Pilots who race small camera drones break frames often and want to be flying again within minutes. They need a bare frame kit for a 5-inch first-person-view racing quadcopter. They add their own motors, boards, camera and battery. The frame must be light, stiff and open to the air, and one crash should cost at most one cheap outer part. It flies outdoors, over grass, dust and damp ground.

It is a middle-priced product: buyers compare prices, but pay for low mass and easy repair. The maker is a small firm with general machining, sheet cutting, printing and assembly. Suppliers nearby offer moulding, casting, bending, plating, coating and standard fasteners.

| Item | Target or limit |
|---|---|
| Volume | 1,000 kits a year |
| Motors | four; 14 N thrust each, to 30,000 rpm; about 25 g each with propeller |
| Motor bases | M2 screws, 12 x 12 and 12 x 16 mm |
| Propellers | 127 mm across, turning 20 to 27 mm above the motor's base |
| Propeller gaps | at least 20 mm tip to tip, 3 mm to the frame |
| Added equipment | 0.6 kg |
| Frame mass | at most 120 g |
| Carrying case, propellers off | 210 x 210 x 85 mm |
| Boards | 36 mm square, stack 25 mm high; M3 holes on 30.5 mm, M2 on 20 mm |
| Camera | body 28 x 28 mm, tilting up to 40 degrees |
| Antenna | SMA bulkhead socket, 6.5 mm hole |
| Battery | held by a 16 mm strap |
| Replacing a broken corner | at most 6 screws, boards left in place |
| Reaching the boards | at most 4 screws removed |

**Design reasoning**

**1. Motor spacing follows from the propeller gap**

Tips 20 mm apart need motors 127 + 20 = 147 mm apart, a diagonal of 208 mm. A 200 mm diagonal leaves 141 - 127 = 14 mm and fails. I take 215 mm: the motors stand 152 mm apart and the tips 25 mm.

Full throttle gives 4 x 14 = 56 N. I put all of it on the middle of the frame as the equipment's load. Each arm takes 14 N upward at radius 107.5 mm.

**2. Arms stand on edge**

A flat one-piece X is the simplest frame, but one broken arm scraps it. Separate flat arms cure that, yet they bend easily and block the propeller's air. An arm 4 mm thick and 11 mm deep, on edge, is (11/4)² = 7.6 times as stiff vertically as the same strip laid flat. A flat arm 11 mm wide would need to be 7.9 mm thick to match it.

The weakest loaded section is just outside the root clamp, where a recess leaves 10 mm of depth. The stress is 14 x 61 / (4 x 10² / 6) = 12.8 MPa.

The outer end does two more jobs. A foot reaches the ground at radius 119 mm, and a hook rises 10.5 mm above the motor's base to shield the motor's lower part.

**3. Sheet material: light and transparent to radio, but not stiff**

Arms, plates and braces are phenolic laminate. It is light, routs cleanly and doesn't shield the antennas. Carbon-fibre laminate is several times stiffer, but dearer and conductive.

The price of this choice is real. With a modulus of about 7 GPa, the arm's end rises 14 x 62.5³ / (3 x 7,000 x 333) = 0.5 mm at full throttle. With 30 g at its end, the arm resonates near 155 Hz, or 9,300 rpm, which the motors pass through. The thicknesses of 1.5, 2, 3 and 4 mm also exist in carbon, so the outlines can be cut from it.

**4. A ring of four bars grips the roots**

Arms on edge can't be bolted flat between two plates, and glued tabs would prevent repair. So four bars of 7075-T6, 4 x 7.5 mm, close into a square ring, and their ears pinch each arm from both sides. Two M3 screws pass through the side bar and the arm into threads in the end bar.

- Thrust moment at the screws: 14 x 69.5 = 973 N mm. Over their 6 mm spacing that is 162 N each.
- At 0.8 N m a screw pulls about 0.8 / (0.2 x 0.003) = 1,330 N. With two faces and friction of 0.15 it holds 400 N. Even if half the pull went into the centre plate, 200 N would remain. Creep and damp will relax the pull; the outer screw then bears on the arm's hole with 14 x 72.5 / 6 / (3 x 4) = 14 MPa.

The 2 mm centre plate lies in grooves 1.5 mm deep. Its edges stand 0.04 mm proud of the groove floors, so the same screws clamp it without screws of its own. Its corners enter notches in the arm roots, which stop the arms at the right radius and level.

**5. Motor mounts that leave the arm thin**

A 4 mm edge can't carry a motor's screw pattern. A milled 7075-T6 mount spreads it over four lobes, with slots for circles from 12 to 16 mm. The 3 mm pad sits in a notch 2 mm deep, so the motor clears the arm by 1 mm.

Two cheeks straddle the arm, and one M2.5 screw closes them. An M3 head would get in the way of the motor's screws on the 12 mm circle. Thrust bears on the arm's hole with 14 / (2.5 x 4) = 1.4 MPa. Motors with M3 bases don't fit.

**6. Side braces for the arms' weak direction**

Arms on edge are weak sideways. A 3 mm brace on each side ties the front mount to the rear one, so a blow along the frame is shared by two arms. Front and rear braces would close the square, but add mass. I leave them out, so support against blows from the side stays open; if crash tests break more than one part, these braces must go in.

The brace shares the motor's screws, which the builder adds: M2 x 9 through brace and mount, M2 x 6 through the mount alone. Both reach 3 mm into the motor. On the bare kit, one M2 x 14 screw and nut hold each end.

**7. A pod that spans the boards and holds the camera**

Two identical 2 mm sides stand 28 mm apart, the camera's width, on four lugs milled with the end bars. An arch 43 mm long leaves 34.7 mm above the centre plate, and the boards may stick out sideways through it.

Three 6061-T6 standoffs space the sides. The roof and the antenna plate are trapped by tabs, which saves brackets and screws. The camera pivots at a hole and locks in an arc of 9 mm radius.

The tilt of 40 degrees sets two sizes of the pod. The longest body that fits level ends 16 - 3 = 13 mm behind the pivot, at the middle standoff's rim.

- The middle standoff sits 6 mm below the pivot. At 3 mm above it, it would stop the longest body as soon as it tilts, and one that ends 10 mm behind the pivot at 26 degrees. Now a body tilted to 40 degrees has 16 x cos 40° + 6 x sin 40° = 16.1 mm from the pivot to the standoff's axis, square to its back, and needs 13 + 3 = 16 mm. The 0.1 mm left is less than the 0.2 mm of play in the screw holes, so only 12.9 mm is sure to pass.
- The pivot is 62 mm above the ground. The tilted body's lower corner dips to 62 - √(13² + 14²) = 42.9 mm, and a full stack ends at 17.3 + 25 = 42.3 mm. With legs 5 mm shorter the corner would sink 4.4 mm into the stack. The price is that the legs stand 22.5 mm clear of the lugs instead of 17.5 mm, and bend (22.5/17.5)³ = 2.1 times as easily.

**8. Leads, transmitter and battery**

Motor leads run along the arms' flanks under tape or ties. The video transmitter is tied to the slotted roof, near the antenna socket. The battery hangs below on a strap through notches 17 x 3 mm between plate and bars.

**Making 1,000 kits a year**

- Sheet pieces: drilled and routed, with no moulds to pay for. Inside corners are rounded for the cutter, and small reliefs let square parts seat.
- Bars and mounts: milled, drilled or tapped, tumbled and anodised orange. Casting tools would need long runs, and the threads and grooves would still need machining.
- Standoffs: turned from bar, tapped and anodised black.
- Sheet varies in thickness, so plate outlines, mount forks and tab slots are matched to each lot. That is extra gauging, and a spare arm from another lot may not fit the ring or the fork. All arms must first be brought to one thickness.
- Bought: ISO 7380 screws in M3 and M2.5, M2 button heads and M2 nuts.

**Assembly**

1. Slide the end bars, then the side bars, onto the centre plate.
2. Push in the arms until they stop on the plate's corners. Tighten eight M3 x 12 screws crosswise.
3. Drop in the mounts and fit their M2.5 x 10 screws.
4. Raise the braces from below and fasten them.
5. Build the pod: one side, standoffs, roof and antenna plate, then the other side, with six M3 x 8 screws.
6. Lower the pod over the lugs and fit four M3 x 6 screws.

All screws get removable threadlocker.

**Service**

- Broken arm: remove two motor screws at the brace, the mount's cross screw and two root screws. Lift the mount with its motor and draw the arm outward. At the rear right, the cross screw's head faces the brace and sits 0.35 mm too high to pass under it, so spring the brace's end down past the head first.
- Boards: remove the two front leg screws, ease the rear two, take off the antenna, turn the rear propellers aside and swing the pod back.

**Check against the brief**

- Volume: the processes suit it; capacity to be tested.
- Price: not costed; quotes for parts and assembly are needed before release.
- Thrust of 14 N and 0.6 kg of equipment: static stress met, with 12.8 MPa in the arm against about 100 MPa. If all the equipment hung on the strap, the centre plate's strips under it would see 28 x 21 / 8 / (2.25 x 2² / 6) = 49 MPa, about half the laminate's strength; the tightened strap's own pull must be measured and added. Stiffness and vibration to 30,000 rpm stay open: the arms resonate at 9,300 rpm, so they and the pod's legs must be stiffened, with carbon worked out first, and then tested.
- Motor bases: met, both.
- Propeller gaps: met, 25 mm between tips and about 5 mm to the pod's nose screws.
- Mass: 96 g of 120 g by calculation, but not shown with the skid plate, which has yet to be drawn and weighed.
- Case: met, 190 x 190 x 82 mm with the pack and skid plate off.
- Boards: met, under a tilted camera too. A 36 mm board's corners clear the arm roots by 1.5 mm, and there is 34.7 mm of height. Both hole patterns are there.
- Camera: met in width, and in tilt to 40 degrees for bodies that end up to 12.9 mm behind the pivot and 15 mm ahead of it. They stay 0.6 mm or more above a full stack. The brief gives no length, so the buyer has to confirm these. Bodies that end less than 9 + 1 = 10 mm behind the pivot have no room for a lock screw level with it, and their pivot screws alone hold them.
- Antenna socket: met. Its plate has tabs only 5 mm long, so it suits stub or flexible antennas.
- Battery strap: met, but the pack's protection is missed. The ring stands only 12.5 mm above the ground, so a thicker pack lands first. A lithium pack pierced that way can burn, so a padded skid plate must go under it, held by the same strap, which must lie sunk in the plate so that landings don't wear it through; the crash tests must prove the plate, and its mass comes out of the 24 g still free. Its length and width have to be settled with the buyer, since the brief gives no size for the pack, and its thickness and padding by crash trials. The model below doesn't have this plate yet, and can't be released until it has.
- Corner repair: met in screws, 5 of 6, but not in spares until the arms share one thickness. The minutes it takes have to be timed.
- Board access: met, 2 screws removed.
- Crash damage limited to one outer part: to be tested, and the greatest doubt with phenolic arms. The frame isn't released for flight in this sheet until crash and vibration tests pass.
- Damp: to be tested, since the laminate takes up water and the fits are close. The blackened steel screws will rust, and must be plated or stainless instead.
- The long slots near the pod's top leave 1 mm of edge. They take light ties, not a loaded strap.

design.py (build123d, millimetres) builds the pieces and their assembly, and ends with product, the parts list, where each made piece names the folder of its shop programs. Its other words: bodies: what moves as one, the first standing still; joins: how the copies of a body hold; joints: a tree, each at 0 in the pose drawn; after: joints that move first; holds_by: the pair that keeps a setting, or hand, or load; order: each copy with the way it comes from, and how far; show: about six seconds of the product at work; comes_out: pulls right out; carries: the load of its use; yearly: how many are made in a year; spec: the ratings, loads, sizes and flows of such a product; tools: tool points with their payload.

FILE: design.py
"""5-inch racing quadcopter frame: four arms on edge in a clamp ring, two braces and a camera pod. The nose points to +y."""
from math import asin, degrees, radians, sqrt, tan

from build123d import *


# ---- Frame
WHEELBASE = 215
MOTOR_R = WHEELBASE / 2
ARM_ANGLE = 45
ARM_ANGLES = [ARM_ANGLE + 90 * k for k in range(4)]  # front right, front left, rear left, rear right
MOTOR_XY = MOTOR_R / sqrt(2)
SIDES = (1, -1)  # right and left, or front and rear
CARBON = "phenolic laminate"
ALLOY, STANDOFF_ALLOY = "aluminium 7075-T6", "aluminium 6061-T6"

# ---- Holes and threads
M3, M3_PITCH, M3_CLEAR = 3, 0.5, 3.2
M3_SNUG = 3.1  # in the arms' roots
M3_SET = 3.5  # in the pod's legs: room for the ring's size
M2, M2_PITCH, M2_CLEAR = 2, 0.4, 2.2
TAP_DRILL, DRILL_POINT = M3 - M3_PITCH, 118
LEAD_IN = 0.3
SLIP = 0.1  # play between two cut faces
PRESS = 0.02  # a tab's slot is cut so much narrower than its lot of sheet
PINCH = 0.04  # a plate's edge stands so far proud of the face that screws draw onto it
INSIDE_R, OUTSIDE_R = 1.1, 0.5  # usual corner radii of a routed outline

# ---- Arm: x from the middle of the frame, y above the floor
ARM_T = 4
ARM_ROOT = 27
ARM_LOW, ARM_HIGH = 10.5, 21.5
ARM_STEP = 1  # depth of the shallow recesses along both edges
TOP_RECESS = (45.5, 72.5)
LOW_RECESS = (80.5, 103)
ROOT_HOLES = (35, 41)
ROOT_NOTCH, ROOT_NOTCH_PLAY = 3.5, 0.05  # it takes the centre plate's corner, which stops the arm and keeps it level
RELIEF_R = 0.8  # in the corners of a notch or beside a tab
SEAT_L = 14.4  # the notch for the motor mount
SEAT_Z = 19.5  # the notch's floor
CROSS_Z = 14.5
CROSS_D, CROSS_PITCH, CROSS_CLEAR = 2.5, 0.45, 2.7
HOOK_HEEL, HOOK_TIP, HOOK_TOP, HOOK_TIP_R = 125.5, (126, 127.6), 33, 0.7
HOOK_NOSE, HOOK_NOSE_R = (132.8, 23), 2
FOOT_HEEL, FOOT_HEEL_R = 110, 2
FOOT, FOOT_R = (117.5, 120.3), 1
WINDOW = [(114.8, 13.5), (119.1, 2.8), (125, 13.5)]

# ---- Clamp bars: about the middle of the ring
BAR_IN = 21.5
BAR_T, BAR_H, BAR_TOP = 4, 7.5, 20
RING_Z = BAR_TOP - BAR_H / 2  # height of the root screws and the centre plate
EAR_FACE, EAR_BACK = ARM_T / 2, ARM_T / 2 + BAR_T  # from the arm's middle
EAR_END, EAR_R = 45, 1
BAR_BLEND = 5
BAR_CHAMFER = 0.3
EAR_LEAD_IN = 0.5  # for the arm
GROOVE_DEPTH = 1.5  # alike in all four bars, so that the root screws draw them all onto the centre plate
LUG_T, LUG_W, LUG_R = 3.3, 6, 1.5
LUG_TOP = 29.5
SQUARE_TOP = 19.5  # each way from the middle, an end bar's top edges are only tumbled

# ---- Centre plate
PLATE_T = 2
GROOVE_W = PLATE_T + SLIP  # the anodised bars slide onto the tongues by hand; the grooves' floors clamp the plate
PLATE_HALF = BAR_IN + GROOVE_DEPTH + PINCH  # the tongues in the grooves; set to each lot of arms, whose thickness sizes the ring
PLATE_CORNER = ARM_ROOT + ROOT_NOTCH - SLIP  # along the arms
TONGUE_R = 1
STACK, MINI_STACK = 30.5, 20  # standard flight controller patterns: M3 on 30.5 x 30.5, M2 on 20 x 20
STRAP_NOTCH_W, STRAP_NOTCH_IN = 17, 18.5
TIE_SLOT = (21, 2)
WEB_W = 3.2
WEB_WINDOW_OUT, WEB_WINDOW_R = 10.7, 1.5

# ---- Motor mount: x along the arm, z = 0 on the motor's face
PAD_T = 3
PAD_Z = SEAT_Z + PAD_T
PAD_SPAN, LOBE_W = 21.5, 5.6
LOBE_R, WAIST_R = 1.8, 5.5
PAD_CHAMFER = 0.6
MOTOR_CIRCLES = (12, 16)  # the slots' ends; standard M2 motor bases 12 x 12 (size 2004) and 12 x 16 (size 1806), measured across the shaft
CLIP_RECESS_D, CLIP_RECESS_DEPTH = 7, 1
SHAFT_HOLE_D = 4.6
SHAFT_HOLE_DEPTH = PAD_T + 0.3
FORK_GAP = ARM_T + SLIP  # set to each lot of sheet, so that the cross screw closes it within the cheeks' spring
FORK_T = CROSS_D
FORK_W, FORK_R = 4.6, 2  # M2 button and cap heads, to 3.8 across, pass it on the smallest motor circle
FORK_OUT = FORK_GAP / 2 + FORK_T
FORK_DROP = PAD_Z - CROSS_Z

# ---- Brace: x outward from the line between two motors
BRACE_T = 3
BRACE_W, SHANK_IN = 4.3, -3.5  # the shank's width, and its inner edge
EYE_R = 3.9
EYE_OFFSET, OUTER_EYE_OFFSET = MOTOR_CIRCLES[1] / 2, 8.5
EYE_SLOT = (MOTOR_CIRCLES[0] / 2, EYE_OFFSET)  # from the motor's axis: both eyes are slotted as far in as the mount
OUTER_EYE_SLOT = (EYE_SLOT[0], 9)
BRACE_BLEND, BRACE_WAIST = 3, 6
BRACE_EDGE = ARM_T / 2 + 0.2  # from the arm's middle
FORK_NOTCH_W, FORK_NOTCH_R = FORK_W + 0.3, 1.5  # the notch hooks the brace on the fork's cheek
FORK_NOTCH_OUT = 6.1  # from the arm's middle, past the cross screw's head

# ---- Pod side: x forward, y above the floor
POD_W = 28  # standard FPV camera body, 28 x 28
SIDE_T = 2
LUG_OUT = POD_W / 2  # the legs lie on the lugs; their spring takes up the tolerance
LEG_Y, LEG_Z = BAR_IN + LUG_W / 2, LUG_TOP - LUG_W / 2
LEG_W, LEG_END, LEG_R = LUG_W, 21, 1.5
BAY_TOP = 52  # its corners are rounded by the cutter; a camera tilted to 40 degrees clears a stack 25 high
TAIL, MIDDLE, NOSE = STANDOFFS = [(-44, 69), (1, 56), (38.5, 51.5)]
BOSS_R = 3.2
NAPE, CROWN, BROW = (-8.5, 67), (24.3, 82.8), (34.7, 76)  # corners of the top edge, from the rear
NAPE_R, CROWN_R = 10, 3
THROAT, CHEST, RUMP = (31.5, BAY_TOP), 44, 55.5
THROAT_R, CHEST_R, RUMP_R = 2, 10, 8
CAMERA = (17, 62)
TILT_R, TILT_RANGE = 9, 45  # the lock slot; a camera that reaches 13 behind its pivot meets the middle standoff at 41 degrees
STRAP_SLOT_AT, STRAP_SLOT, STRAP_SLOT_ANGLE = (1.4, 69.8), (20, 1.4), 26  # for light ties; a strap under load goes round the standoffs

# ---- Roof and antenna plate
PANEL_T = 1.5
PANEL_HALF = POD_W / 2 + PINCH  # the standoff screws draw the pod's sides onto the shoulders
TAB_END = POD_W / 2 + SIDE_T - SLIP
ROOF_AT = (-15.5, 62.5)
ROOF_L, ROOF_TAB = 27, 20
VENTS, VENT_PITCH, VENT = 6, 4, (19, 2)
ANTENNA_AT, ANTENNA_ANGLE = (-32.3, 65), 47
ANTENNA_TAB = 5
SMA_D = 6.5  # standard SMA bulkhead socket
SMA_DROP, SMA_RING_R = 15, 6
SHOULDER, NECK = -5.5, (9.5, -7)  # the corners ahead of the tail standoff and below it
NECK_END, NECK_R = -12, 8

# ---- Standoff
STANDOFF_D, STANDOFF_WAIST = 6, 4.8
STANDOFF_END, STANDOFF_TAPER = 6.5, 2
STANDOFF_THREAD, STANDOFF_DRILL = 7.5, 9.5

# ---- Screws: head diameter, head height and key of the button heads (M3 and M2.5 to ISO 7380)
BUTTON = {M3: (5.7, 1.65, 2), CROSS_D: (4.7, 1.4, 1.5), M2: (3.5, 1.3, 1.3)}
CROSS_SCREW_L, LEG_SCREW_L = 10, 6
BRACE_SCREW_L = 14  # for the bare frame only: a motor takes its own screws from below, M2 x 9 through the brace and M2 x 6 beside it, both 3 deep
ROOT_SCREW_L, STANDOFF_SCREW_L = 12, 8
NUT_AF, NUT_H = 4, 1.6  # ISO 4032 M2 under each brace screw


def rounded_polygon(corners):
    """A face from corners (x, y, radius), anticlockwise."""
    with BuildSketch() as sketch:
        Polygon(*[corner[:2] for corner in corners], align=None)
        for x, y, radius in corners:
            if radius:
                fillet(sketch.vertices().sort_by_distance((x, y, 0))[0], radius)
    return sketch.sketch


def wrapped(centre, radius, before, after):
    """The corner (x, y, radius) that wraps an outline round a circle between two other corners."""
    def tangent(start, side):
        way = Vector(centre) - Vector(start)
        return Axis(Vector(start), way.rotate(Axis.Z, side * degrees(asin(radius / way.length))))
    corner = tangent(before, -1).intersect(tangent(after, 1))
    return corner.X, corner.Y, radius


def turned(x, y, angle):
    point = Vector(x, y).rotate(Axis.Z, angle)
    return point.X, point.Y


def beside_arm(along, across):
    """A point in the plan, along the front right arm and to its left."""
    return turned(along, across, ARM_ANGLE)


def fourfold(corners, start=0):
    """The whole of an outline of which a quarter is given."""
    return [(*turned(x, y, start + 90 * k), radius) for k in range(4) for x, y, radius in corners]


def mirrored(corners):
    """The whole of an outline whose right half is given."""
    return corners + [(-x, y, radius) for x, y, radius in reversed(corners)]


def make_arm():
    seat = (MOTOR_R - SEAT_L / 2, MOTOR_R + SEAT_L / 2)
    notch_end = ARM_ROOT + ROOT_NOTCH
    notch_low, notch_high = (RING_Z + side * (PLATE_T + ROOT_NOTCH_PLAY) / 2 for side in (-1, 1))
    profile = rounded_polygon([
        (ARM_ROOT, notch_high, LEAD_IN), (notch_end, notch_high, 0), (notch_end, notch_low, 0), (ARM_ROOT, notch_low, LEAD_IN),
        (ARM_ROOT, ARM_LOW, OUTSIDE_R),  # the root's lower edge
        (LOW_RECESS[0], ARM_LOW, OUTSIDE_R), (LOW_RECESS[0] + ARM_STEP, ARM_LOW + ARM_STEP, INSIDE_R),
        (LOW_RECESS[1] - ARM_STEP, ARM_LOW + ARM_STEP, INSIDE_R), (LOW_RECESS[1], ARM_LOW, OUTSIDE_R),
        (FOOT_HEEL, ARM_LOW, FOOT_HEEL_R), (FOOT[0], 0, FOOT_R), (FOOT[1], 0, FOOT_R), (*HOOK_NOSE, HOOK_NOSE_R),
        (HOOK_TIP[1], HOOK_TOP, HOOK_TIP_R), (HOOK_TIP[0], HOOK_TOP, HOOK_TIP_R), (HOOK_HEEL, ARM_HIGH, INSIDE_R),
        (seat[1], ARM_HIGH, LEAD_IN), (seat[1], SEAT_Z, 0), (seat[0], SEAT_Z, 0), (seat[0], ARM_HIGH, LEAD_IN),
        (TOP_RECESS[1], ARM_HIGH, OUTSIDE_R), (TOP_RECESS[1] - ARM_STEP, ARM_HIGH - ARM_STEP, INSIDE_R),
        (TOP_RECESS[0] + ARM_STEP, ARM_HIGH - ARM_STEP, INSIDE_R), (TOP_RECESS[0], ARM_HIGH, OUTSIDE_R),
        (ARM_ROOT, ARM_HIGH, OUTSIDE_R)])
    window = rounded_polygon([(*corner, INSIDE_R) for corner in WINDOW])
    with BuildPart() as arm:
        with BuildSketch():
            add(profile)
            add(window, mode=Mode.SUBTRACT)
            # reliefs let the motor mount sit flat in its seat
            with Locations((seat[0] + INSIDE_R, SEAT_Z), (seat[1] - INSIDE_R, SEAT_Z)):
                Circle(INSIDE_R, mode=Mode.SUBTRACT)
            with Locations((notch_end - RELIEF_R, notch_low), (notch_end - RELIEF_R, notch_high)):
                Circle(RELIEF_R, mode=Mode.SUBTRACT)
        extrude(amount=ARM_T)
        with Locations(*[(x, RING_Z, ARM_T) for x in ROOT_HOLES]):
            Hole(M3_SNUG / 2)
        with Locations((MOTOR_R, CROSS_Z, ARM_T)):
            Hole(CROSS_CLEAR / 2)
    return arm.part


def bar_outline():
    """The plan of a clamp bar: a straight middle, and an ear along the arm at each end."""
    return rounded_polygon(mirrored([
        (BAR_IN - EAR_FACE * sqrt(2), BAR_IN, 0),
        (*beside_arm(EAR_END - EAR_LEAD_IN, EAR_FACE), 0), (*beside_arm(EAR_END, EAR_FACE + EAR_LEAD_IN), 0),
        (*beside_arm(EAR_END, EAR_BACK), 0),
        (BAR_IN + BAR_T - EAR_BACK * sqrt(2), BAR_IN + BAR_T, BAR_BLEND)]))


def ear_holes(across):
    """The mouths of a bar's four root screw holes, on the face or the back of its ears; z points out of the metal."""
    x_way, y_way = beside_arm(0, 1 if across == EAR_BACK else -1)
    mouths = [beside_arm(along, across) for along in ROOT_HOLES]
    return [Plane((side * x, y, 0), z_dir=(side * x_way, y_way, 0)).location for side in SIDES for x, y in mouths]


def lug_holes():
    """The mouths of an end bar's two leg screw holes; z points out of the metal."""
    return [Pos(side * LUG_OUT, LEG_Y, LEG_Z - RING_Z) * Rot(0, side * 90, 0) for side in SIDES]


def clamp_bar():
    """What both kinds of bar share: the chamfered outline, the rounded ears and the centre plate's groove."""
    outline = bar_outline()
    floor, mouth = BAR_IN + GROOVE_DEPTH, BAR_IN + LEAD_IN
    with BuildPart() as bar:
        extrude(outline, amount=BAR_H / 2, both=True)
        chamfer(bar.faces().filter_by(Plane.XY).edges(), BAR_CHAMFER)
        for angle in (ARM_ANGLE, 180 - ARM_ANGLE):
            with BuildSketch(Plane.XZ.rotated((0, 0, angle))):
                with Locations((EAR_END - EAR_R / 2, 0)):
                    Rectangle(EAR_R, BAR_H)
                RectangleRounded(2 * EAR_END, BAR_H, EAR_R, mode=Mode.SUBTRACT)
            extrude(amount=EAR_BACK + 1, both=True, mode=Mode.SUBTRACT)
        with BuildSketch(Plane.YZ):
            flank = [(BAR_IN, GROOVE_W / 2 + LEAD_IN), (mouth, GROOVE_W / 2), (floor, GROOVE_W / 2)]
            Polygon(*[(y, -z) for y, z in flank], *reversed(flank), align=None)
        extrude(amount=BAR_IN, both=True, mode=Mode.SUBTRACT)
    return bar.part


def make_side_bar():
    base, mouths = clamp_bar(), ear_holes(EAR_BACK)
    with BuildPart() as bar:
        add(base)
        with Locations(*mouths):
            CounterSinkHole(M3_CLEAR / 2, M3_CLEAR / 2 + LEAD_IN, BAR_T + SLIP, 90)
    return bar.part


def make_end_bar():
    base, outline, ear_mouths, lug_mouths = clamp_bar(), bar_outline(), ear_holes(EAR_FACE), lug_holes()
    top, overhang = LUG_TOP - RING_Z, LEG_END - RING_Z
    lug = rounded_polygon([
        (BAR_IN, BAR_H / 2, 0), (BAR_IN + BAR_T, BAR_H / 2, 0), (BAR_IN + BAR_T, overhang, 0),
        (BAR_IN + LUG_W, overhang, 0), (BAR_IN + LUG_W, top, LUG_R), (BAR_IN, top, LUG_R)])
    with BuildPart() as bar:
        add(base)
        # the top edges stay square between the ears, where the lugs bar the chamfer mill
        with BuildSketch(Plane.XY.offset(BAR_H / 2)):
            add(outline)
            Rectangle(2 * SQUARE_TOP, 2 * EAR_END, mode=Mode.INTERSECT)
        extrude(amount=-BAR_CHAMFER)
        with BuildSketch(Plane.YZ.offset(LUG_OUT - LUG_T), Plane.YZ.offset(-LUG_OUT)):
            add(lug)
        extrude(amount=LUG_T)
        # lead-ins for the pod's legs
        with BuildSketch(Plane.XZ):
            Polygon((LUG_OUT, top - LEAD_IN), (LUG_OUT, top), (LUG_OUT - LEAD_IN, top), align=None)
            mirror(about=Plane.YZ)
        extrude(amount=-(BAR_IN + LUG_W), mode=Mode.SUBTRACT)
        # M3 threads for the root screws and the pod's leg screws
        with Locations(*ear_mouths, *lug_mouths):
            CounterSinkHole(M3 / 2, M3 / 2 + LEAD_IN, BAR_T + SLIP, 90)
    return bar.part


def make_centre_plate():
    corner = PLATE_CORNER * sqrt(2) - PLATE_HALF
    side = [(PLATE_HALF, -corner, TONGUE_R), (PLATE_HALF, -STRAP_NOTCH_W / 2, TONGUE_R), (STRAP_NOTCH_IN, -STRAP_NOTCH_W / 2, INSIDE_R)]
    side += [(x, -y, radius) for x, y, radius in reversed(side)]
    outline = rounded_polygon(fourfold(side))
    apex = WEB_W / sqrt(2)
    half = WEB_WINDOW_OUT - apex
    window = rounded_polygon([(apex, 0, WEB_WINDOW_R), (WEB_WINDOW_OUT, -half, WEB_WINDOW_R), (WEB_WINDOW_OUT, half, WEB_WINDOW_R)])
    with BuildPart() as plate:
        with BuildSketch():
            add(outline)
            with PolarLocations(0, 4):
                add(window, mode=Mode.SUBTRACT)
            with PolarLocations(STACK / 2, 4):
                SlotOverall(*TIE_SLOT, rotation=90, mode=Mode.SUBTRACT)
        extrude(amount=PLATE_T)
        with Locations((0, 0, PLATE_T)):
            with GridLocations(STACK, STACK, 2, 2):
                Hole(M3_CLEAR / 2)
            with GridLocations(MINI_STACK, MINI_STACK, 2, 2):
                Hole(M2_CLEAR / 2)
    return plate.part


def pad_outline():
    """Four lobes, at 45 degrees to the arm."""
    lobe = [(PAD_SPAN / 2, -LOBE_W / 2, LOBE_R), (PAD_SPAN / 2, LOBE_W / 2, LOBE_R), (LOBE_W / 2, LOBE_W / 2, WAIST_R)]
    return rounded_polygon(fourfold(lobe, ARM_ANGLE))


def motor_slots():
    """The four slots for the motor's screws."""
    with BuildSketch() as slots:
        with PolarLocations(sum(MOTOR_CIRCLES) / 4, 4, start_angle=ARM_ANGLE):
            SlotCenterToCenter((MOTOR_CIRCLES[1] - MOTOR_CIRCLES[0]) / 2, M2_CLEAR)
    return slots.sketch


def make_motor_mount():
    outline, slots = pad_outline(), motor_slots()
    fork_end = -FORK_DROP - FORK_W / 2
    cheek = rounded_polygon(mirrored([(FORK_W / 2, fork_end, FORK_R), (FORK_W / 2, -PAD_T, 0)]))
    with BuildPart() as mount:
        extrude(outline, amount=-PAD_T)
        chamfer(mount.faces().filter_by(Plane.XY).edges(), PAD_CHAMFER)
        # the fork straddles the arm: its +y cheek is drilled, its -y cheek tapped
        with BuildSketch(Plane.XZ.offset(FORK_GAP / 2), Plane.XZ.offset(-FORK_OUT)):
            add(cheek)
        extrude(amount=FORK_T)
        with BuildSketch(Plane.YZ):
            mouth = FORK_GAP / 2 + LEAD_IN
            Polygon((-mouth, fork_end), (mouth, fork_end), (0, fork_end + mouth), align=None)
        extrude(amount=FORK_W / 2, both=True, mode=Mode.SUBTRACT)
        with Locations(Location((0, FORK_OUT, -FORK_DROP), (-90, 0, 0))):
            CounterSinkHole(CROSS_CLEAR / 2, CROSS_CLEAR / 2 + LEAD_IN, FORK_OUT, 90)
        with Locations(Location((0, -FORK_OUT, -FORK_DROP), (90, 0, 0))):
            Hole(CROSS_D / 2, FORK_OUT)
        extrude(slots, amount=-PAD_T, mode=Mode.SUBTRACT)
        with BuildSketch():
            Circle(CLIP_RECESS_D / 2)
        extrude(amount=-CLIP_RECESS_DEPTH, mode=Mode.SUBTRACT)
        with BuildSketch():
            Circle(SHAFT_HOLE_D / 2)
        extrude(amount=-SHAFT_HOLE_DEPTH, mode=Mode.SUBTRACT)
    return mount.part


def make_brace():
    # each end has two eyes under two lobes of the mount, joined by a bridge round the fork
    motor = Vector(0, MOTOR_XY)
    inner_eye, outer_eye = motor + Vector(SHANK_IN + EYE_R, -EYE_OFFSET), motor + Vector(OUTER_EYE_OFFSET, 0)
    half_span = (outer_eye - inner_eye) / 2
    waist = inner_eye + half_span + half_span.normalized().rotate(Axis.Z, -90) * sqrt((EYE_R + BRACE_WAIST) ** 2 - half_span.length ** 2)
    on_arm = Location(motor, ARM_ANGLE - 90)  # x across the arm, toward the brace
    with BuildPart() as brace:
        with BuildSketch() as plan:
            with Locations((SHANK_IN, 0)):
                Rectangle(BRACE_W, inner_eye.Y, align=(Align.MIN, Align.MIN))
            with Locations(inner_eye, outer_eye):
                Circle(EYE_R)
            inward = Vector(beside_arm(0, EYE_R))
            Polygon(inner_eye + inward, inner_eye, waist, outer_eye, outer_eye + inward, align=None)
            with Locations(on_arm):
                Rectangle(2 * BRACE_EDGE, PAD_SPAN, mode=Mode.SUBTRACT)
                RectangleRounded(2 * FORK_NOTCH_OUT, FORK_NOTCH_W, FORK_NOTCH_R, mode=Mode.SUBTRACT)
            with Locations(waist):
                Circle(BRACE_WAIST, mode=Mode.SUBTRACT)
            fillet(plan.vertices().sort_by_distance((SHANK_IN + BRACE_W, inner_eye.Y - EYE_R, 0))[0], BRACE_BLEND)
            fillet(plan.vertices().sort_by_distance(motor)[:2], OUTSIDE_R)
            for (start, end), angle in ((EYE_SLOT, -90), (OUTER_EYE_SLOT, 0)):
                with Locations(motor + Vector(turned((start + end) / 2, 0, angle))):
                    SlotCenterToCenter(end - start, M2_CLEAR, rotation=angle, mode=Mode.SUBTRACT)
            mirror(about=Plane.XZ)
        extrude(amount=BRACE_T)
    return brace.part


def make_pod_side():
    inner, outer = LEG_Y - LEG_W / 2, LEG_Y + LEG_W / 2
    outline = rounded_polygon([
        (-outer, LEG_END, LEG_R), (-inner, LEG_END, LEG_R), (-inner, BAY_TOP, INSIDE_R),
        (inner, BAY_TOP, INSIDE_R), (inner, LEG_END, LEG_R), (outer, LEG_END, LEG_R),
        (outer, CHEST, CHEST_R), (*THROAT, THROAT_R), wrapped(NOSE, BOSS_R, THROAT, BROW),
        (*BROW, CROWN_R), (*CROWN, CROWN_R), (*NAPE, NAPE_R),
        wrapped(TAIL, BOSS_R, NAPE, (-outer, RUMP)), (-outer, RUMP, RUMP_R)])
    with BuildPart() as side:
        with BuildSketch():
            add(outline)
            # the slots' flanks grip the whole of each tab; their round ends lie beyond it
            with Locations(ROOF_AT):
                SlotCenterToCenter(ROOF_TAB, PANEL_T - PRESS, mode=Mode.SUBTRACT)
            with Locations(ANTENNA_AT):
                SlotCenterToCenter(ANTENNA_TAB, PANEL_T - PRESS, rotation=ANTENNA_ANGLE, mode=Mode.SUBTRACT)
            with Locations(STRAP_SLOT_AT):
                SlotOverall(*STRAP_SLOT, rotation=STRAP_SLOT_ANGLE, mode=Mode.SUBTRACT)
            # the camera pivots in the hole and locks in the arc
            with BuildLine(mode=Mode.PRIVATE):
                arc = CenterArc(CAMERA, TILT_R, 180 - TILT_RANGE, 2 * TILT_RANGE)
            SlotArc(arc, M2_CLEAR, mode=Mode.SUBTRACT)
        extrude(amount=SIDE_T)
        with Locations(*[(*at, SIDE_T) for at in (*STANDOFFS, CAMERA)]):
            Hole(M3_CLEAR / 2)
        with Locations(*[(end * LEG_Y, LEG_Z, SIDE_T) for end in SIDES]):
            Hole(M3_SET / 2)
    return side.part


def make_roof():
    outline = rounded_polygon(mirrored([
        (PANEL_HALF, -ROOF_L / 2, OUTSIDE_R), (PANEL_HALF, -ROOF_TAB / 2, 0), (TAB_END, -ROOF_TAB / 2, OUTSIDE_R),
        (TAB_END, ROOF_TAB / 2, OUTSIDE_R), (PANEL_HALF, ROOF_TAB / 2, 0), (PANEL_HALF, ROOF_L / 2, OUTSIDE_R)]))
    with BuildPart() as roof:
        with BuildSketch():
            add(outline)
            with GridLocations(2 * PANEL_HALF, ROOF_TAB + 2 * RELIEF_R, 2, 2):
                Circle(RELIEF_R, mode=Mode.SUBTRACT)
            with GridLocations(0, VENT_PITCH, 1, VENTS):
                SlotOverall(*VENT, mode=Mode.SUBTRACT)
        extrude(amount=PANEL_T)
    return roof.part


def make_antenna_plate():
    outline = rounded_polygon(mirrored([
        (SMA_RING_R, -SMA_DROP, 0), (SMA_RING_R, NECK_END, NECK_R), (*NECK, NECK_R), (PANEL_HALF, SHOULDER, OUTSIDE_R),
        (PANEL_HALF, -ANTENNA_TAB / 2, 0), (TAB_END, -ANTENNA_TAB / 2, OUTSIDE_R), (TAB_END, ANTENNA_TAB / 2, OUTSIDE_R)]))
    with BuildPart() as plate:
        with BuildSketch():
            add(outline)
            with Locations((0, -SMA_DROP)):
                Circle(SMA_RING_R)
            with Locations(*[(side * PANEL_HALF, -ANTENNA_TAB / 2 - RELIEF_R) for side in (1, -1)]):
                Circle(RELIEF_R, mode=Mode.SUBTRACT)
        extrude(amount=PANEL_T)
        with Locations((0, -SMA_DROP, PANEL_T)):
            Hole(SMA_D / 2)
    return plate.part


def make_standoff():
    end, rim, waist = POD_W / 2, STANDOFF_D / 2, STANDOFF_WAIST / 2
    point = TAP_DRILL / 2 / tan(radians(DRILL_POINT / 2))
    half = [(waist, end - STANDOFF_END - STANDOFF_TAPER), (rim, end - STANDOFF_END), (rim, end - LEAD_IN), (rim - LEAD_IN, end),
            (M3 / 2 + LEAD_IN, end), (M3 / 2, end - LEAD_IN), (M3 / 2, end - STANDOFF_THREAD), (TAP_DRILL / 2, end - STANDOFF_THREAD),
            (TAP_DRILL / 2, end - STANDOFF_DRILL), (0, end - STANDOFF_DRILL - point)]
    with BuildPart() as standoff:
        with BuildSketch(Plane.XZ):
            Polygon(*half, *[(r, -z) for r, z in reversed(half)], align=None)
        revolve(axis=Axis.Z)
    return standoff.part


def button_screw(d, length):
    head_d, head_h, key = BUTTON[d]
    rim, crown, tip = 0.15 * head_h, 0.65 * key, 0.12 * d
    with BuildPart() as screw:
        with BuildSketch(Plane.XZ):
            with BuildLine():
                Polyline((crown, head_h), (0, head_h), (0, -length), (d / 2 - tip, -length), (d / 2, tip - length), (d / 2, 0), (head_d / 2, 0), (head_d / 2, rim))
                RadiusArc((head_d / 2, rim), (crown, head_h), -0.55 * head_d)
            make_face()
        revolve(axis=Axis.Z)
        with BuildSketch(Plane.XY.offset(head_h)):
            RegularPolygon(key / 2, 6, major_radius=False)
        extrude(amount=-0.65 * head_h, mode=Mode.SUBTRACT)
    return screw.part


def make_root_screw():
    return button_screw(M3, ROOT_SCREW_L)


def make_cross_screw():
    return button_screw(CROSS_D, CROSS_SCREW_L)


def make_standoff_screw():
    return button_screw(M3, STANDOFF_SCREW_L)


def make_leg_screw():
    return button_screw(M3, LEG_SCREW_L)


def make_brace_screw():
    return button_screw(M2, BRACE_SCREW_L)


def make_brace_nut():
    with BuildPart() as nut:
        with BuildSketch():
            RegularPolygon(NUT_AF / 2, 6, major_radius=False, rotation=15)
            Circle(M2 / 2, mode=Mode.SUBTRACT)
        extrude(amount=NUT_H)
    return nut.part


# ---- Places
arm_places = [Rot(0, 0, angle) * Pos(0, ARM_T / 2, 0) * Rot(90, 0, 0) for angle in ARM_ANGLES]
end_bar_places = [Pos(0, 0, RING_Z) * Rot(0, 0, turn) for turn in (0, 180)]
side_bar_places = [Pos(0, 0, RING_Z) * Rot(0, 0, turn) for turn in (-90, 90)]
root_screw_places = [bar * mouth for bar in side_bar_places for mouth in ear_holes(EAR_BACK)]
MOUNT_TURNS = (0, 180, 0, 0)  # the front left mount takes its screw from the front
mount_places = [Rot(0, 0, angle) * Pos(MOTOR_R, 0, PAD_Z) * Rot(0, 0, turn) for angle, turn in zip(ARM_ANGLES, MOUNT_TURNS)]
cross_screw_places = [mount * Pos(0, FORK_OUT, -FORK_DROP) * Rot(-90, 0, 0) for mount in mount_places]
brace_places = [Rot(0, 0, turn) * Pos(MOTOR_XY, 0, SEAT_Z - BRACE_T) for turn in (0, 180)]
brace_eyes = [brace * Pos(0, end * (MOTOR_XY - EYE_OFFSET), 0) for brace in brace_places for end in (1, -1)]
pod_side_places = [Plane.YZ.offset(x).location for x in (POD_W / 2, -POD_W / 2 - SIDE_T)]


def on_pod_side(side, y, z):
    """The place of a screw whose head bears on the right (1) or left (-1) pod side."""
    return Pos(side * (POD_W / 2 + SIDE_T), y, z) * Rot(0, side * 90, 0)


standoff_screw_places = [on_pod_side(side, *at) for side in SIDES for at in STANDOFFS]
leg_screw_places = [on_pod_side(side, y, LEG_Z) for y in (-LEG_Y, LEG_Y) for side in SIDES]

if __name__ == "__main__":
    arm, side_bar, end_bar, mount, brace = make_arm(), make_side_bar(), make_end_bar(), make_motor_mount(), make_brace()
    pod_side, standoff = make_pod_side(), make_standoff()
    root_screw, cross_screw, brace_screw, brace_nut = make_root_screw(), make_cross_screw(), make_brace_screw(), make_brace_nut()
    standoff_screw, leg_screw = make_standoff_screw(), make_leg_screw()
    assembly = Compound(children=[
        Pos(0, 0, RING_Z - PLATE_T / 2) * make_centre_plate(),  # Centre plate-1
        *[place * end_bar for place in end_bar_places],  # End bar
        *[place * side_bar for place in side_bar_places],  # Side bar
        *[place * arm for place in arm_places],  # Arm
        *[place * root_screw for place in root_screw_places],  # Root screw
        *[place * mount for place in mount_places],  # Motor mount
        *[place * cross_screw for place in cross_screw_places],  # Cross screw
        *[place * brace for place in brace_places],  # Brace
        *[eye * Pos(0, 0, BRACE_T + PAD_T) * brace_screw for eye in brace_eyes],  # Brace screw
        *[eye * Pos(0, 0, -NUT_H) * brace_nut for eye in brace_eyes],  # Brace nut
        *[place * pod_side for place in pod_side_places],  # Pod side
        *[Pos(0, *at) * Rot(0, 90, 0) * standoff for at in STANDOFFS],  # Standoff
        Pos(0, *ROOF_AT) * Pos(0, 0, -PANEL_T / 2) * make_roof(),  # Roof-1
        Pos(0, *ANTENNA_AT) * Rot(ANTENNA_ANGLE, 0, 0) * Pos(0, 0, -PANEL_T / 2) * make_antenna_plate(),  # Antenna plate-1
        *[place * standoff_screw for place in standoff_screw_places],  # Standoff screw
        *[place * leg_screw for place in leg_screw_places],  # Leg screw
    ])


def copies(name, numbers):
    return [f"{name}-{number}" for number in numbers]


def way_out(place):
    """The way that a screw comes from."""
    return list(Plane(place).z_dir)


def screwed_in(name, places, length):
    return [{"put": [f"{name}-{number}"], "from": way_out(place), "travel": length + 2} for number, place in enumerate(places, 1)]


BLACK_CARBON = "#26282e plastic"
ORANGE, BLACK = "#d9692b anodised aluminium", "#141418 anodised aluminium"
POD = [*copies("Pod side", (1, 2)), *copies("Standoff", (1, 2, 3)), "Roof-1", "Antenna plate-1", *copies("Standoff screw", range(1, 7))]
UNSCREWED = 360 * (LEG_SCREW_L + 1) / M3_PITCH
POD_SWING = [-1, 94]  # from the front legs on their bar to the tail just over the bench
THRUST = 14  # newtons of the strongest 5-inch motor at full throttle, an estimate; those with M2 bases pull less
PAYLOAD_KG = 0.6

product = {
    "name": "5-inch FPV racing quadcopter frame",
    "yearly": 1000,
    "pieces": {
        "Centre plate": {"folder": "centre_plate", "material": CARBON, "finish": BLACK_CARBON},
        "End bar": {"folder": "end_bar", "material": ALLOY, "finish": ORANGE},
        "Side bar": {"folder": "side_bar", "material": ALLOY, "finish": ORANGE},
        "Arm": {"folder": "arm", "material": CARBON, "finish": BLACK_CARBON},
        "Motor mount": {"folder": "motor_mount", "material": ALLOY, "finish": ORANGE},
        "Brace": {"folder": "brace", "material": CARBON, "finish": BLACK_CARBON},
        "Pod side": {"folder": "pod_side", "material": CARBON, "finish": BLACK_CARBON},
        "Roof": {"folder": "roof", "material": CARBON, "finish": BLACK_CARBON},
        "Antenna plate": {"folder": "antenna_plate", "material": CARBON, "finish": BLACK_CARBON},
        "Standoff": {"folder": "standoff", "material": STANDOFF_ALLOY, "finish": BLACK},
        "Root screw": {"bought": f"ISO7380 M3x{ROOT_SCREW_L}", "finish": "blackened steel"},
        "Cross screw": {"bought": f"ISO7380 M{CROSS_D}x{CROSS_SCREW_L}", "finish": "blackened steel"},
        "Standoff screw": {"bought": f"ISO7380 M3x{STANDOFF_SCREW_L}", "finish": "blackened steel"},
        "Leg screw": {"bought": f"ISO7380 M3x{LEG_SCREW_L}", "finish": "blackened steel"},
        "Brace screw": {"bought": f"button head socket screw M2x{BRACE_SCREW_L}", "material": "bolt steel 23MnB4", "finish": "blackened steel",
                        "threads": [{"male": True, "d": M2, "pitch": M2_PITCH, "from": [0, 0, 0], "to": [0, 0, -BRACE_SCREW_L]}]},
        "Brace nut": {"bought": "ISO4032 M2", "finish": "blackened steel"},
    },
    "bodies": {"frame": ["Centre plate-1"], "pod": POD, "right front screw": ["Leg screw-3"], "left front screw": ["Leg screw-4"]},
    "joints": [
        *[{"name": name, "type": "screw", "on": "frame", "moves": name, "at": list(place.position), "axis": way_out(place),
           "pitch": M3_PITCH, "range": [0, UNSCREWED], "comes_out": True}
          for name, place in zip(("right front screw", "left front screw"), leg_screw_places[2:])],
        {"name": "pod", "type": "hinge", "on": "frame", "moves": "pod", "at": [0, -LEG_Y, LEG_Z], "axis": [1, 0, 0], "range": POD_SWING,
         "after": {"right front screw": UNSCREWED, "left front screw": UNSCREWED},
         "holds_by": ["Leg screw-1", "Pod side-1"]},  # the left rear screw clamps its leg likewise
    ],
    # The root screws draw the four bars shut round the centre plate.
    "joins": [["Centre plate-1", bar, "clamp"] for name in ("End bar", "Side bar") for bar in copies(name, (1, 2))],
    # The plate's tongues locate the bars, and its corners the arms, with their holes in line; a hand or nest carries them until the root screws are in.
    "order": [
        {"put": ["Centre plate-1"]},
        *[{"put": [f"End bar-{number}"], "from": [0, side, 0], "travel": 15} for number, side in enumerate(SIDES, 1)],
        *[{"put": [f"Side bar-{number}"], "from": [side, 0, 0], "travel": 15} for number, side in enumerate(SIDES, 1)],
        *[{"put": [f"Arm-{number}"], "from": list(Plane(place).x_dir), "travel": 25} for number, place in enumerate(arm_places, 1)],
        *screwed_in("Root screw", root_screw_places, ROOT_SCREW_L),
        {"put": copies("Motor mount", range(1, 5)), "from": [0, 0, 1], "travel": 25},
        *screwed_in("Cross screw", cross_screw_places, CROSS_SCREW_L),
        {"put": copies("Brace", (1, 2)), "from": [0, 0, -1], "travel": 25},
        {"put": copies("Brace screw", range(1, 5)), "from": [0, 0, 1], "travel": 20},
        {"put": copies("Brace nut", range(1, 5)), "from": [0, 0, -1], "travel": 10},
        {"group": "pod", "steps": [
            {"put": ["Pod side-2"]},
            {"put": copies("Standoff", (1, 2, 3)), "from": [1, 0, 0], "travel": 15},
            {"put": copies("Standoff screw", (4, 5, 6)), "from": [-1, 0, 0], "travel": 12},
            {"put": ["Roof-1", "Antenna plate-1"], "from": [1, 0, 0], "travel": 35},
            {"put": ["Pod side-1"], "from": [1, 0, 0], "travel": 15},
            {"put": copies("Standoff screw", (1, 2, 3)), "from": [1, 0, 0], "travel": 12}]},
        {"put": ["@pod"], "from": [0, 0, 1], "travel": 30},
        *screwed_in("Leg screw", leg_screw_places, LEG_SCREW_L),
    ],
    "show": [
        {"move": {"right front screw": UNSCREWED, "left front screw": UNSCREWED}, "seconds": 1.2},
        {"move": {"pod": 80}, "seconds": 1.8},
        {"move": {"pod": 0}, "seconds": 1.8},
        {"move": {"right front screw": 0, "left front screw": 0}, "seconds": 1.2},
    ],
    "tools": [{"on": "Centre plate-1", "at": [0, 0, RING_Z], "payload_kg": PAYLOAD_KG}],
    "carries": [{"on": ["Centre plate-1"], "newtons": 9.81 * PAYLOAD_KG}],
    "spec": {
        "grams": 96.2,
        "mates": [["Centre plate-1", f"holes {STACK}"], ["Centre plate-1", f"holes {MINI_STACK}"],
                  *[["Motor mount-1", f"PCD {circle}"] for circle in MOTOR_CIRCLES]],
        "loads": [
            *[{"on": name, "newtons": THRUST, "way": [0, 0, 1], "at": list(place.position)}
              for name, place in zip(copies("Motor mount", range(1, 5)), mount_places)],
            {"on": "Centre plate-1", "newtons": 4 * THRUST, "way": [0, 0, -1]},  # the payload at full throttle
        ],
    },
}
